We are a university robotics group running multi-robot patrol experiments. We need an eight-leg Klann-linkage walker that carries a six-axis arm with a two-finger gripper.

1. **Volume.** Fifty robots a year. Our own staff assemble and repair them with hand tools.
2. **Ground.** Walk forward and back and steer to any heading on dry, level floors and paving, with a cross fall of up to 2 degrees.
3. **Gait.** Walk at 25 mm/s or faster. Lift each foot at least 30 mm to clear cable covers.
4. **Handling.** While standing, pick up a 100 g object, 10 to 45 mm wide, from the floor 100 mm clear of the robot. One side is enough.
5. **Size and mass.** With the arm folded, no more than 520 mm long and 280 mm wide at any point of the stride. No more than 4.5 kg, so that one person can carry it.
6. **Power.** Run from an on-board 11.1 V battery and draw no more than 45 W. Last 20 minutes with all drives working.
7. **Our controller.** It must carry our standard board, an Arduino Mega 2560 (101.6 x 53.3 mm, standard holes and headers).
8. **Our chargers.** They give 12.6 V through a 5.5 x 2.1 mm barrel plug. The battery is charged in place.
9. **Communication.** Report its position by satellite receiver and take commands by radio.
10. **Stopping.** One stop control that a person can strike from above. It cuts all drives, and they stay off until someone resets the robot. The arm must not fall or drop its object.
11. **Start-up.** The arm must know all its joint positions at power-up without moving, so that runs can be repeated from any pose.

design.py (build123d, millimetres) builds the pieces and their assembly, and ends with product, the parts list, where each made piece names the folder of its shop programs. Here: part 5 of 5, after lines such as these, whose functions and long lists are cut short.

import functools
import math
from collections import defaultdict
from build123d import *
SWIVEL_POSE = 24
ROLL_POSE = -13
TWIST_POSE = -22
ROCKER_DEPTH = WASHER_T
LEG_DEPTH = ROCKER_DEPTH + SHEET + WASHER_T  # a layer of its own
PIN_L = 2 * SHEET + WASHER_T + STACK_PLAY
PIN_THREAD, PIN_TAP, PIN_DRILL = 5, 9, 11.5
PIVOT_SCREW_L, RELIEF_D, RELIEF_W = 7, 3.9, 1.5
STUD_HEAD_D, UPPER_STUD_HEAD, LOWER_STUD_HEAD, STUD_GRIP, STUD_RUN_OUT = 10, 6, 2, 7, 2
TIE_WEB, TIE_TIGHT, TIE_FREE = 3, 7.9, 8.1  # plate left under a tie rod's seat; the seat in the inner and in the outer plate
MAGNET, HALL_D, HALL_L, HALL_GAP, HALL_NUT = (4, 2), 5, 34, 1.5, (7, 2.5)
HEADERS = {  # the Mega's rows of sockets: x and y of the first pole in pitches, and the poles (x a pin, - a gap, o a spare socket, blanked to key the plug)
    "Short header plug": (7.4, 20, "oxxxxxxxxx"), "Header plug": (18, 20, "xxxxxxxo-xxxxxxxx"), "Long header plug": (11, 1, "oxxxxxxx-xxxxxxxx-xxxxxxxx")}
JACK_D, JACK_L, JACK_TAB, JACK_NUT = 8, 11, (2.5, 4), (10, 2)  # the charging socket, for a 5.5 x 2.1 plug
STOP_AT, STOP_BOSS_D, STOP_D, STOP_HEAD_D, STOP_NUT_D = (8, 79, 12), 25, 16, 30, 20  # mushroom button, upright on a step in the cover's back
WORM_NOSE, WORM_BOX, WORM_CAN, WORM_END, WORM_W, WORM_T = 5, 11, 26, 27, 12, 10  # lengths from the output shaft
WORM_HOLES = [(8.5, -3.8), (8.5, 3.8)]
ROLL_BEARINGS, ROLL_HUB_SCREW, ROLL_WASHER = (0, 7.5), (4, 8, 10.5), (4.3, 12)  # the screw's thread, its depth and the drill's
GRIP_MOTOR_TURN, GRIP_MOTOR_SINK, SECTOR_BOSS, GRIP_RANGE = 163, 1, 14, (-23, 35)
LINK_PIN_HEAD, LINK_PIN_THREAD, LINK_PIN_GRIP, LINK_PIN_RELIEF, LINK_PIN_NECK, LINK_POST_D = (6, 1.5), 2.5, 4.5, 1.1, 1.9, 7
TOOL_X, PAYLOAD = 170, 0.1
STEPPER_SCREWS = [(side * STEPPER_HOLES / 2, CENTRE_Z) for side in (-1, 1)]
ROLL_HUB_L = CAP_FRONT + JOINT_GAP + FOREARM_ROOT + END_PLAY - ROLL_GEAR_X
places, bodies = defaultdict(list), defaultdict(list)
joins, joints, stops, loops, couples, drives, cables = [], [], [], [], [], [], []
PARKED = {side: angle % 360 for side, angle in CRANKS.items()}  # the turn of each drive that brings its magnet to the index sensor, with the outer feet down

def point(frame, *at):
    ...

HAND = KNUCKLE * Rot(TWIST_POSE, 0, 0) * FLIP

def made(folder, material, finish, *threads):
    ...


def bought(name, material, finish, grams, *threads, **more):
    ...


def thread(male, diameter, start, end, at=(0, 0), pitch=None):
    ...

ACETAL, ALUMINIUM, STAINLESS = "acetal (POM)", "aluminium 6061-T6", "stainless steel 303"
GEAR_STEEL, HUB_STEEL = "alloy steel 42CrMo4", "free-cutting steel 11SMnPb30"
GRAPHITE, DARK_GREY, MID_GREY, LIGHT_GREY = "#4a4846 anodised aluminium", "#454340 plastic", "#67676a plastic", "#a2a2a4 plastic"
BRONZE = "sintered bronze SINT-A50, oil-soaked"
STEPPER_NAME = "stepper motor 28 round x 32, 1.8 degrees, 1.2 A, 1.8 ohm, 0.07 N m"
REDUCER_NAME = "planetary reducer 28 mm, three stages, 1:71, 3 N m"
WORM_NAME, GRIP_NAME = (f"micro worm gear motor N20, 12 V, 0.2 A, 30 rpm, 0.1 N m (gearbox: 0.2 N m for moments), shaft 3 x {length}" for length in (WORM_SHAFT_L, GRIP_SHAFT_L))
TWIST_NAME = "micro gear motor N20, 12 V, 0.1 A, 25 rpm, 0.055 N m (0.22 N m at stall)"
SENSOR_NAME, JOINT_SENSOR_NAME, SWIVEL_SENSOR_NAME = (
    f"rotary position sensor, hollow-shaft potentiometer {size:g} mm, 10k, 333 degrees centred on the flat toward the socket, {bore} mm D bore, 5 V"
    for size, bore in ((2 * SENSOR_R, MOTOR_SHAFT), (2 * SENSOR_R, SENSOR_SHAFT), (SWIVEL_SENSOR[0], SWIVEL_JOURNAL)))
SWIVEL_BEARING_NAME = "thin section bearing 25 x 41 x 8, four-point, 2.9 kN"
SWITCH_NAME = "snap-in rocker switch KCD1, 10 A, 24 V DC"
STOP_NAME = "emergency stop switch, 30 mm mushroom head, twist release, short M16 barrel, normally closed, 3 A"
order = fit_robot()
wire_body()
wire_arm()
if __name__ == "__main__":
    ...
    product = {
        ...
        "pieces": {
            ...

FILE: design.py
            "Gear": made("gear", ACETAL, "#77736f plastic"),
            "Crank shaft": made("crank_shaft", STAINLESS, "stainless steel"),
            "Centre shaft": made("centre_shaft", STAINLESS, "blackened steel"),
            "Outer crank disc": made("crank_disc", ALUMINIUM, GRAPHITE),
            "Inner crank disc": made("crank_disc", ALUMINIUM, "aluminium"),
            "Connecting rod": made("connecting_rod", ACETAL, "black plastic"),
            "Upper rocker": made("upper_rocker", ACETAL, "#34508f plastic"),
            "Lower rocker": made("lower_rocker", ACETAL, "#34508f plastic"),
            "Leg": made("leg", ACETAL, "#2a22a8 plastic"),
            "Foot": made("foot", "rubber", "#4a4846 rubber"),
            "Pivot pin": made("pivot_pin", ALUMINIUM, GRAPHITE, thread(False, PIN_THREAD, -PIN_L, PIN_TAP - PIN_L)),
            "Pivot screw": made("pivot_screw", ALUMINIUM, GRAPHITE, thread(True, PIN_THREAD, -RELIEF_W, -PIVOT_SCREW_L)),
            "Upper stud": made("upper_stud", HUB_STEEL, "blackened steel", thread(True, PIN_THREAD, -ROCKER_DEPTH - TIE_WEB + STUD_RUN_OUT, -ROCKER_DEPTH - TIE_WEB - STUD_GRIP)),

            "Lower stud": made("lower_stud", HUB_STEEL, "blackened steel", thread(True, PIN_THREAD, -LEG_DEPTH - TIE_WEB + STUD_RUN_OUT, -LEG_DEPTH - TIE_WEB - STUD_GRIP)),
            "Rocker spacer": made("rocker_spacer", ALUMINIUM, GRAPHITE),
            "Tray post": made("tray_post", "PA12", "black plastic"),
            "Tray frame": made("tray_frame", "PETG", "black plastic"),
            "Tray panel": made("tray_panel", "PETG", "#9fc0c4 plastic"),
            "Driver board": made("driver_board", "FR4", "blue plastic"),
            "Deck bracket": made("deck_bracket", ACETAL, LIGHT_GREY),
            "Deck frame": made("deck_frame", "PETG", "black plastic"),
            "Deck panel": made("deck_panel", "ABS", "#8fa3b8 plastic"),
            "Cover": made("cover", "PA12", "#0a55b4 plastic"),
            "Arm base": made("arm_base", "PA12", "#8d8d90 plastic"),
            "Turntable": made("turntable", "PA12", DARK_GREY),
            "Swivel gear": made("swivel_gear", "aluminium 7075-T6", GRAPHITE),
            "Swivel hub": made("swivel_hub", "aluminium 7075-T6", GRAPHITE),
            "Swivel plate": made("swivel_plate", ALUMINIUM, "aluminium"),
            "Shoulder gear": made("shoulder_gear", GEAR_STEEL, "blackened steel"),
            "Elbow gear": made("elbow_gear", GEAR_STEEL, "blackened steel"),
            "Pinion": made("pinion", GEAR_STEEL, "steel"),
            "Long pinion": made("long_pinion", GEAR_STEEL, "steel"),
            "Lay shaft": made("lay_shaft", GEAR_STEEL, "steel"),
            "Shoulder lay gear": made("shoulder_lay_gear", GEAR_STEEL, "blackened steel"),
            "Elbow lay gear": made("elbow_lay_gear", GEAR_STEEL, "blackened steel"),
            "Wrist gear": made("wrist_gear", GEAR_STEEL, "blackened steel"),
            "Bend hub": made("bend_hub", HUB_STEEL, "blackened steel"),
            "Drive hub": made("drive_hub", HUB_STEEL, "blackened steel"),
            "Roll hub": made("roll_hub", HUB_STEEL, "blackened steel", thread(False, ROLL_HUB_SCREW[0], -ROLL_HUB_L, ROLL_HUB_SCREW[1] - ROLL_HUB_L)),
            "Grip hub": made("grip_hub", HUB_STEEL, "blackened steel"),
            "Upper arm": made("upper_arm", "PA12", DARK_GREY),
            "Upper arm lid": made("upper_arm_lid", "PA12", DARK_GREY),
            "Elbow cap": made("elbow_cap", "PA12", DARK_GREY),
            "Roll cover": made("roll_cover", "PA12", DARK_GREY),
            "Forearm drive half": made("forearm_drive_half", "PA12", MID_GREY),
            "Forearm lead half": made("forearm_lead_half", "PA12", MID_GREY),
            "Roll spacer": made("roll_spacer", ALUMINIUM, "aluminium"),
            "Knuckle drive half": made("knuckle_drive_half", "PA12", LIGHT_GREY),
            "Knuckle lead half": made("knuckle_lead_half", "PA12", LIGHT_GREY),
            "Wrist sleeve": made("wrist_sleeve", "PA12", "#232323 plastic"),
            "Gripper body": made("gripper_body", "PA12", LIGHT_GREY),
            "Drive sector": made("drive_sector", ALUMINIUM, "aluminium"),
            "Idle sector": made("idle_sector", ALUMINIUM, "aluminium"),
            "Finger stay": made("finger_stay", ALUMINIUM, "aluminium"),
            "Finger": made("finger", "PA12", DARK_GREY),
            "Finger pad": made("finger_pad", "rubber", "#454340 rubber"),
            "Link pin": made("link_pin", STAINLESS, "stainless steel", thread(True, LINK_PIN_THREAD, -LINK_PIN_RELIEF, -LINK_PIN_GRIP)),
            "Bush": bought("flanged sintered bush 8 x 12 x 8, flange 16 x 2", BRONZE, "bronze", 4.48),
            "Cross pin": bought("slotted spring pin ISO 8752 3 x 20, heavy duty, 6.32 kN", "spring steel", "blackened steel", 0.66, flexible=True),
            "Pivot washer": bought("plastic washer M8, 8.4 x 16 x 1, thin, nylon", "PA6", "black plastic", 0.17),
            "Stud washer": {"bought": "ISO7089 M5"},
            "Disc screw": {"bought": "ISO10642 M4x12", "finish": "blackened steel"},
            "Floor screw": {"bought": "ISO4762 M3x18"},
            "Deck screw": {"bought": "ISO7380 M3x22"},
            "Stepper screw": {"bought": "ISO10642 M3x10"},
            "Reducer screw": {"bought": "ISO4762 M3x10"},
            "Tray screw": {"bought": "TAPPING 2.9x13"},
            "Board screw": {"bought": "TAPPING 2.9x8"},
            "Keeper washer": bought("wide steel washer ISO 7093, 2.7 x 8 x 0.8", "steel", "zinc steel", 0.28),
            "Cover screw": {"bought": "ISO7380 M3x8"},
            "Cover insert": {"bought": "INSERT M3x4"},
            "Arm screw": {"bought": "TAPPING 2.2x9.5", "finish": "blackened steel"},
            "Short screw": {"bought": "TAPPING 2.2x6.5"},
            "Roll screw": {"bought": "ISO7380 M4x8", "finish": "blackened steel"},
            "Roll washer": bought("wide steel washer ISO 7093, 4.3 x 12 x 1", "steel", "blackened steel", 0.77),
            "Swivel gear screw": {"bought": "TAPPING 2.2x13"},
            "Motor screw": {"bought": "ISO10642 M2x8"},
            "Hub screw": {"bought": "ISO4026 M2.5x3"},
            "Flange screw": {"bought": "ISO7045 M4x18"},
            "Flange nut": {"bought": "ISO10511 M4"},
            "Insert": {"bought": "INSERT M2.5x5"},
            "Short dowel": {"bought": "ISO2338 2x8"},
            "Axle bush": bought("sintered bronze bush 3 x 6 x 2.5", BRONZE, "bronze", 0.35),
            "Pinion bush": bought("sintered bronze bush 5 x 8 x 2.5", BRONZE, "bronze", 0.5),
            "Swivel bush": bought("sintered bronze bush 12 x 15 x 2.5", BRONZE, "bronze", 1.05),
            "Tolerance ring": bought("slit tolerance ring 6 x 7 x 3, torque limiter, slips at 0.5 N m", "spring steel", "steel", 0.08, flexible=True),
            "Swivel tolerance ring": bought("slit tolerance ring 24 x 25 x 3, torque limiter, slips at 1 N m", "spring steel", "steel", 0.3, flexible=True),
            "Loom grip": bought("slit rubber cable sleeve 1.8 x 4 x 4", "rubber", "black rubber", 0.05),
            "Snap ring": bought("round wire snap ring (circlip) DIN 7993 A20, wire 2", "spring steel", "blackened steel", 1.45, flexible=True),
            "Sleeve ring": bought("round wire snap ring (circlip) for a 27 bore, as DIN 7993 B, wire 2", "spring steel", "blackened steel", 1.85, flexible=True),
            "Swivel bearing inner ring": bought(SWIVEL_BEARING_NAME, "bearing steel 100Cr6", "steel", 13.6),
            "Swivel bearing outer ring": bought(SWIVEL_BEARING_NAME, "bearing steel 100Cr6", "steel", 22),
            "Roll bearing inner ring": bought("ball bearing 6704, 20 x 27 x 4", "bearing steel 100Cr6", "steel", 2.1),
            "Roll bearing outer ring": bought("ball bearing 6704, 20 x 27 x 4", "bearing steel 100Cr6", "steel", 3.6),
            "Wrist bearing inner ring": bought("ball bearing 6703, 17 x 23 x 4", "bearing steel 100Cr6", "steel", 1.5),
            "Wrist bearing outer ring": bought("ball bearing 6703, 17 x 23 x 4", "bearing steel 100Cr6", "steel", 2.7),
            "Stepper": bought(STEPPER_NAME, "steel", "#2e2e30 paint", 103, *[thread(False, 3, 0, -5, (x, 0)) for x, _ in STEPPER_SCREWS]),
            "Stepper shaft": bought(STEPPER_NAME, "steel", "steel", 7),
            "Heat sink": bought("clip-on finned heat sink for a 28 mm motor", "aluminium 6063-T6", "black anodised aluminium", 7),
            "Index sensor": bought("Hall switch in an M5 x 0.5 barrel, open collector, 5 V, 5 mA", "nickel brass", "nickel", 4, thread(True, HALL_D, 0, -HALL_L, pitch=0.5)),
            "Index nut": bought("barrel nut M5 x 0.5 of the Hall switch", "nickel brass", "nickel", 0.5, thread(False, HALL_D, 0, HALL_NUT[1], pitch=0.5)),
            "Index magnet": bought("neodymium disc magnet 4 x 2", "steel", "nickel", 0.19),
            "Reducer": bought(REDUCER_NAME, "steel", "#2e2e30 paint", 81),
            "Reducer input": bought(REDUCER_NAME, "steel", "steel", 4.3),
            "Reducer output": bought(REDUCER_NAME, "steel", "steel", 11.5),
            "Worm motor": bought(WORM_NAME, "steel", "zinc steel", 13.2, *[thread(False, 2, 0, -WORM_T, at) for at in WORM_HOLES]),
            "Worm motor shaft": bought(WORM_NAME, "steel", "steel", 0.8),
            "Grip motor": bought(GRIP_NAME, "steel", "zinc steel", 13.2, *[thread(False, 2, 0, -WORM_T, at) for at in WORM_HOLES]),
            "Grip motor shaft": bought(GRIP_NAME, "steel", "steel", 0.9),
            "Twist motor": bought(TWIST_NAME, "steel", "zinc steel", 9.5),
            "Twist motor shaft": bought(TWIST_NAME, "steel", "steel", 1),
            "Angle sensor": bought(SENSOR_NAME, "pa66", "black plastic", 0.3),
            "Angle sensor rotor": bought(SENSOR_NAME, "pa66", "white plastic", 0.06),
            "Joint sensor": bought(JOINT_SENSOR_NAME, "pa66", "black plastic", 0.3),
            "Joint sensor rotor": bought(JOINT_SENSOR_NAME, "pa66", "white plastic", 0.05),
            "Swivel sensor": bought(SWIVEL_SENSOR_NAME, "pa66", "black plastic", 1.6),
            "Swivel sensor rotor": bought(SWIVEL_SENSOR_NAME, "pa66", "white plastic", 0.4),
            "Controller": bought("Arduino Mega 2560 controller board, 7 to 12 V", "FR4", "#14548c plastic", 37),
            **{name: bought(f"right-angle pin housing, {len(poles)} poles at 2.54", "pa66", "black plastic", round(0.1 * len(poles), 1)) for name, (_, _, poles) in HEADERS.items()},
            "Battery": bought("lithium polymer battery pack 3S 11.1 V 1800 mAh 20C, with protection and balancing board and thermistor", "lithium polymer", "#303034 plastic", 150),
            "Battery plug": bought("XT30 plug and socket, 15 A", "pa66", "yellow plastic", 2),
            "Cover plug": bought("latching wire-to-wire plug and socket, 10 poles at 1.25, 1 A", "pa66", "white plastic", 0.8),
            "Charge socket": bought("DC barrel socket 5.5 x 2.1 for panels, M8 x 0.75, 3 A", "pa66", "black plastic", 1.2, thread(True, JACK_D, 0, -JACK_L, pitch=0.75)),
            "Charge socket nut": bought("nut M8 x 0.75 of the barrel socket", "nickel brass", "nickel", 0.6, thread(False, JACK_D, 0, JACK_NUT[1], pitch=0.75)),
            "Battery strap": bought("hook-and-loop strap 20 x 200", "webbing", "black fabric", 3, flexible=True),
            "Position receiver": bought("GPS receiver module with patch antenna, 5 V, 45 mA", "FR4", "#14548c plastic", 12),
            "Radio": bought("2.4 GHz serial radio module, 5 V, 40 mA", "FR4", "#14548c plastic", 3),
            "Main switch": bought(SWITCH_NAME, "pa66", "black plastic", 3),
            "Switch rocker": bought(SWITCH_NAME, "pa66", "black plastic", 1),
            "Stop switch": bought(STOP_NAME, "pa66", "yellow plastic", 7, thread(True, STOP_D, 0, -9.5, pitch=1)),
            "Stop button": bought(STOP_NAME, "pa66", "red plastic", 6),
            "Stop switch nut": bought("ring nut M16 x 1 of the stop switch", "pa66", "black plastic", 0.5, thread(False, STOP_D, 0, 4, pitch=1)),
        },
        "bodies": dict(bodies),
        "joins": joins,
        "joints": joints,
        "stops": stops,
        "loops": loops,
        "couples": couples,
        "drives": drives,
        "tools": [{"on": "Gripper body-1", "at": point(HAND, TOOL_X, 0, 0), "payload_kg": PAYLOAD}],
        # It walks. Once in each turn a side stands on its inner feet alone, so the controller holds the arm within WALKING_REACH
        # until both index sensors report the cranks parked on the outer feet.
        # The drives slow to 70 degrees a second through that step, which asks 1.75 N m. To turn, it reverses one drive while that side is parked,
        # so that the sides stay half a turn apart and never stand on their inner feet together.
        "balances": True,
        # Supply rails:
        #   pack, 11.1 V, 4 A with all motors at their rated load: battery, XT30 plug, 7 A fuse, main switch
        #   charging, 12.6 V, 1 A: the socket beside the main switch (J13) reaches the pack by a 2 A fuse, with the switch off; the pack balances itself
        #   drive rail, 11.1 V, 3.5 A: behind the 5 A relay; feeds all the motor drivers; the controller senses it on A7
        #   logic rail, 11.1 V, 0.5 A: behind a 1 A fuse; feeds the controller, the converter U8 and the relay's coil
        #   5 V, 0.1 A: from U8, for the sensors, the controller's analogue reference, the receiver and the radio
        # Stop button: in series with the relay's coil, by the cover's lead (J3). The controller's RUN output (A15) is in series too,
        #   and stays off after a stop until it is reset, so that releasing the button starts nothing.
        # Walking steppers, 1.5 A peak (1.06 A effective), chopped: drivers A1 and A2 (DRV8825, 1.5 A), one four-core lead each through the tray (J5, J6).
        #   They are off until the controller enables them (D9), and off again while it stands parked.
        # Index sensors: D20 and D21, one three-core lead each (J11, J12).
        # Swivel motor, 0.2 A: bridge U1 (DRV8871, limited to 0.3 A); with its angle sensor by a five-core lead (J7).
        # Shoulder, elbow, roll, bend, twist and grip motors, 0.2 A: bridges U2 to U7 (0.3 A, grip 0.2 A), by twelve cores of the arm loom (J8).
        # Their angle sensors, which are absolute and need no homing: A1 to A6 (swivel A0), each through 10k, by its other eight cores (J10).
        #   A clutch lies between each geared motor and its joint; the sensor is on the joint's side, so nothing is lost when it slips.
        #   The loom's crimped contacts are threaded through the turntable before its two housings go on; each branch ends in a plug. The worms need no brakes.
        # Controller, by two ribbons and three keyed plugs: J9 (PWM D2 to D8, enable D9, step D10 and D11, direction D12 and D13, serial D16 to D19, index, AREF, ground)
        #   and J4 (angles A0 to A6, sense A7, the bridges' second inputs A8 to A14, run A15, VIN, ground).
        # Position receiver and radio: the serial ports, by the cover's lead, which parts at the cover plug. There is no fan.
        "cables": cables,
        "order": order,
        "show": [
            {"move": {"near drive": 720 - PARKED["far"], "far drive": PARKED["far"] - 720}, "seconds": 1.7, "steady": True},
            {"move": {"near drive": 360 + PARKED["near"]}, "seconds": 0.6, "steady": True},
            {"move": {"swivel": -SWIVEL_POSE, "shoulder": -25, "elbow": -45, "forearm roll": -ROLL_POSE, "wrist bend": -30, "wrist twist": -TWIST_POSE, "grip": GRIP_RANGE[1]}, "seconds": 1},
            {"move": {"grip": GRIP_RANGE[0] + 5}, "seconds": 0.5},
            {"move": {"swivel": -110, "shoulder": 25, "elbow": -20, "forearm roll": 50, "wrist bend": 30, "wrist twist": 80}, "seconds": 1.2},
            {"move": {"grip": GRIP_RANGE[1]}, "seconds": 0.4},
            {"move": {"swivel": 0, "shoulder": 0, "elbow": 0, "forearm roll": 0, "wrist bend": 0, "wrist twist": 0, "grip": 0}, "seconds": 1}],
        "spec": {"grams": 3300, "volts": 11.1, "watts": 45},
    }
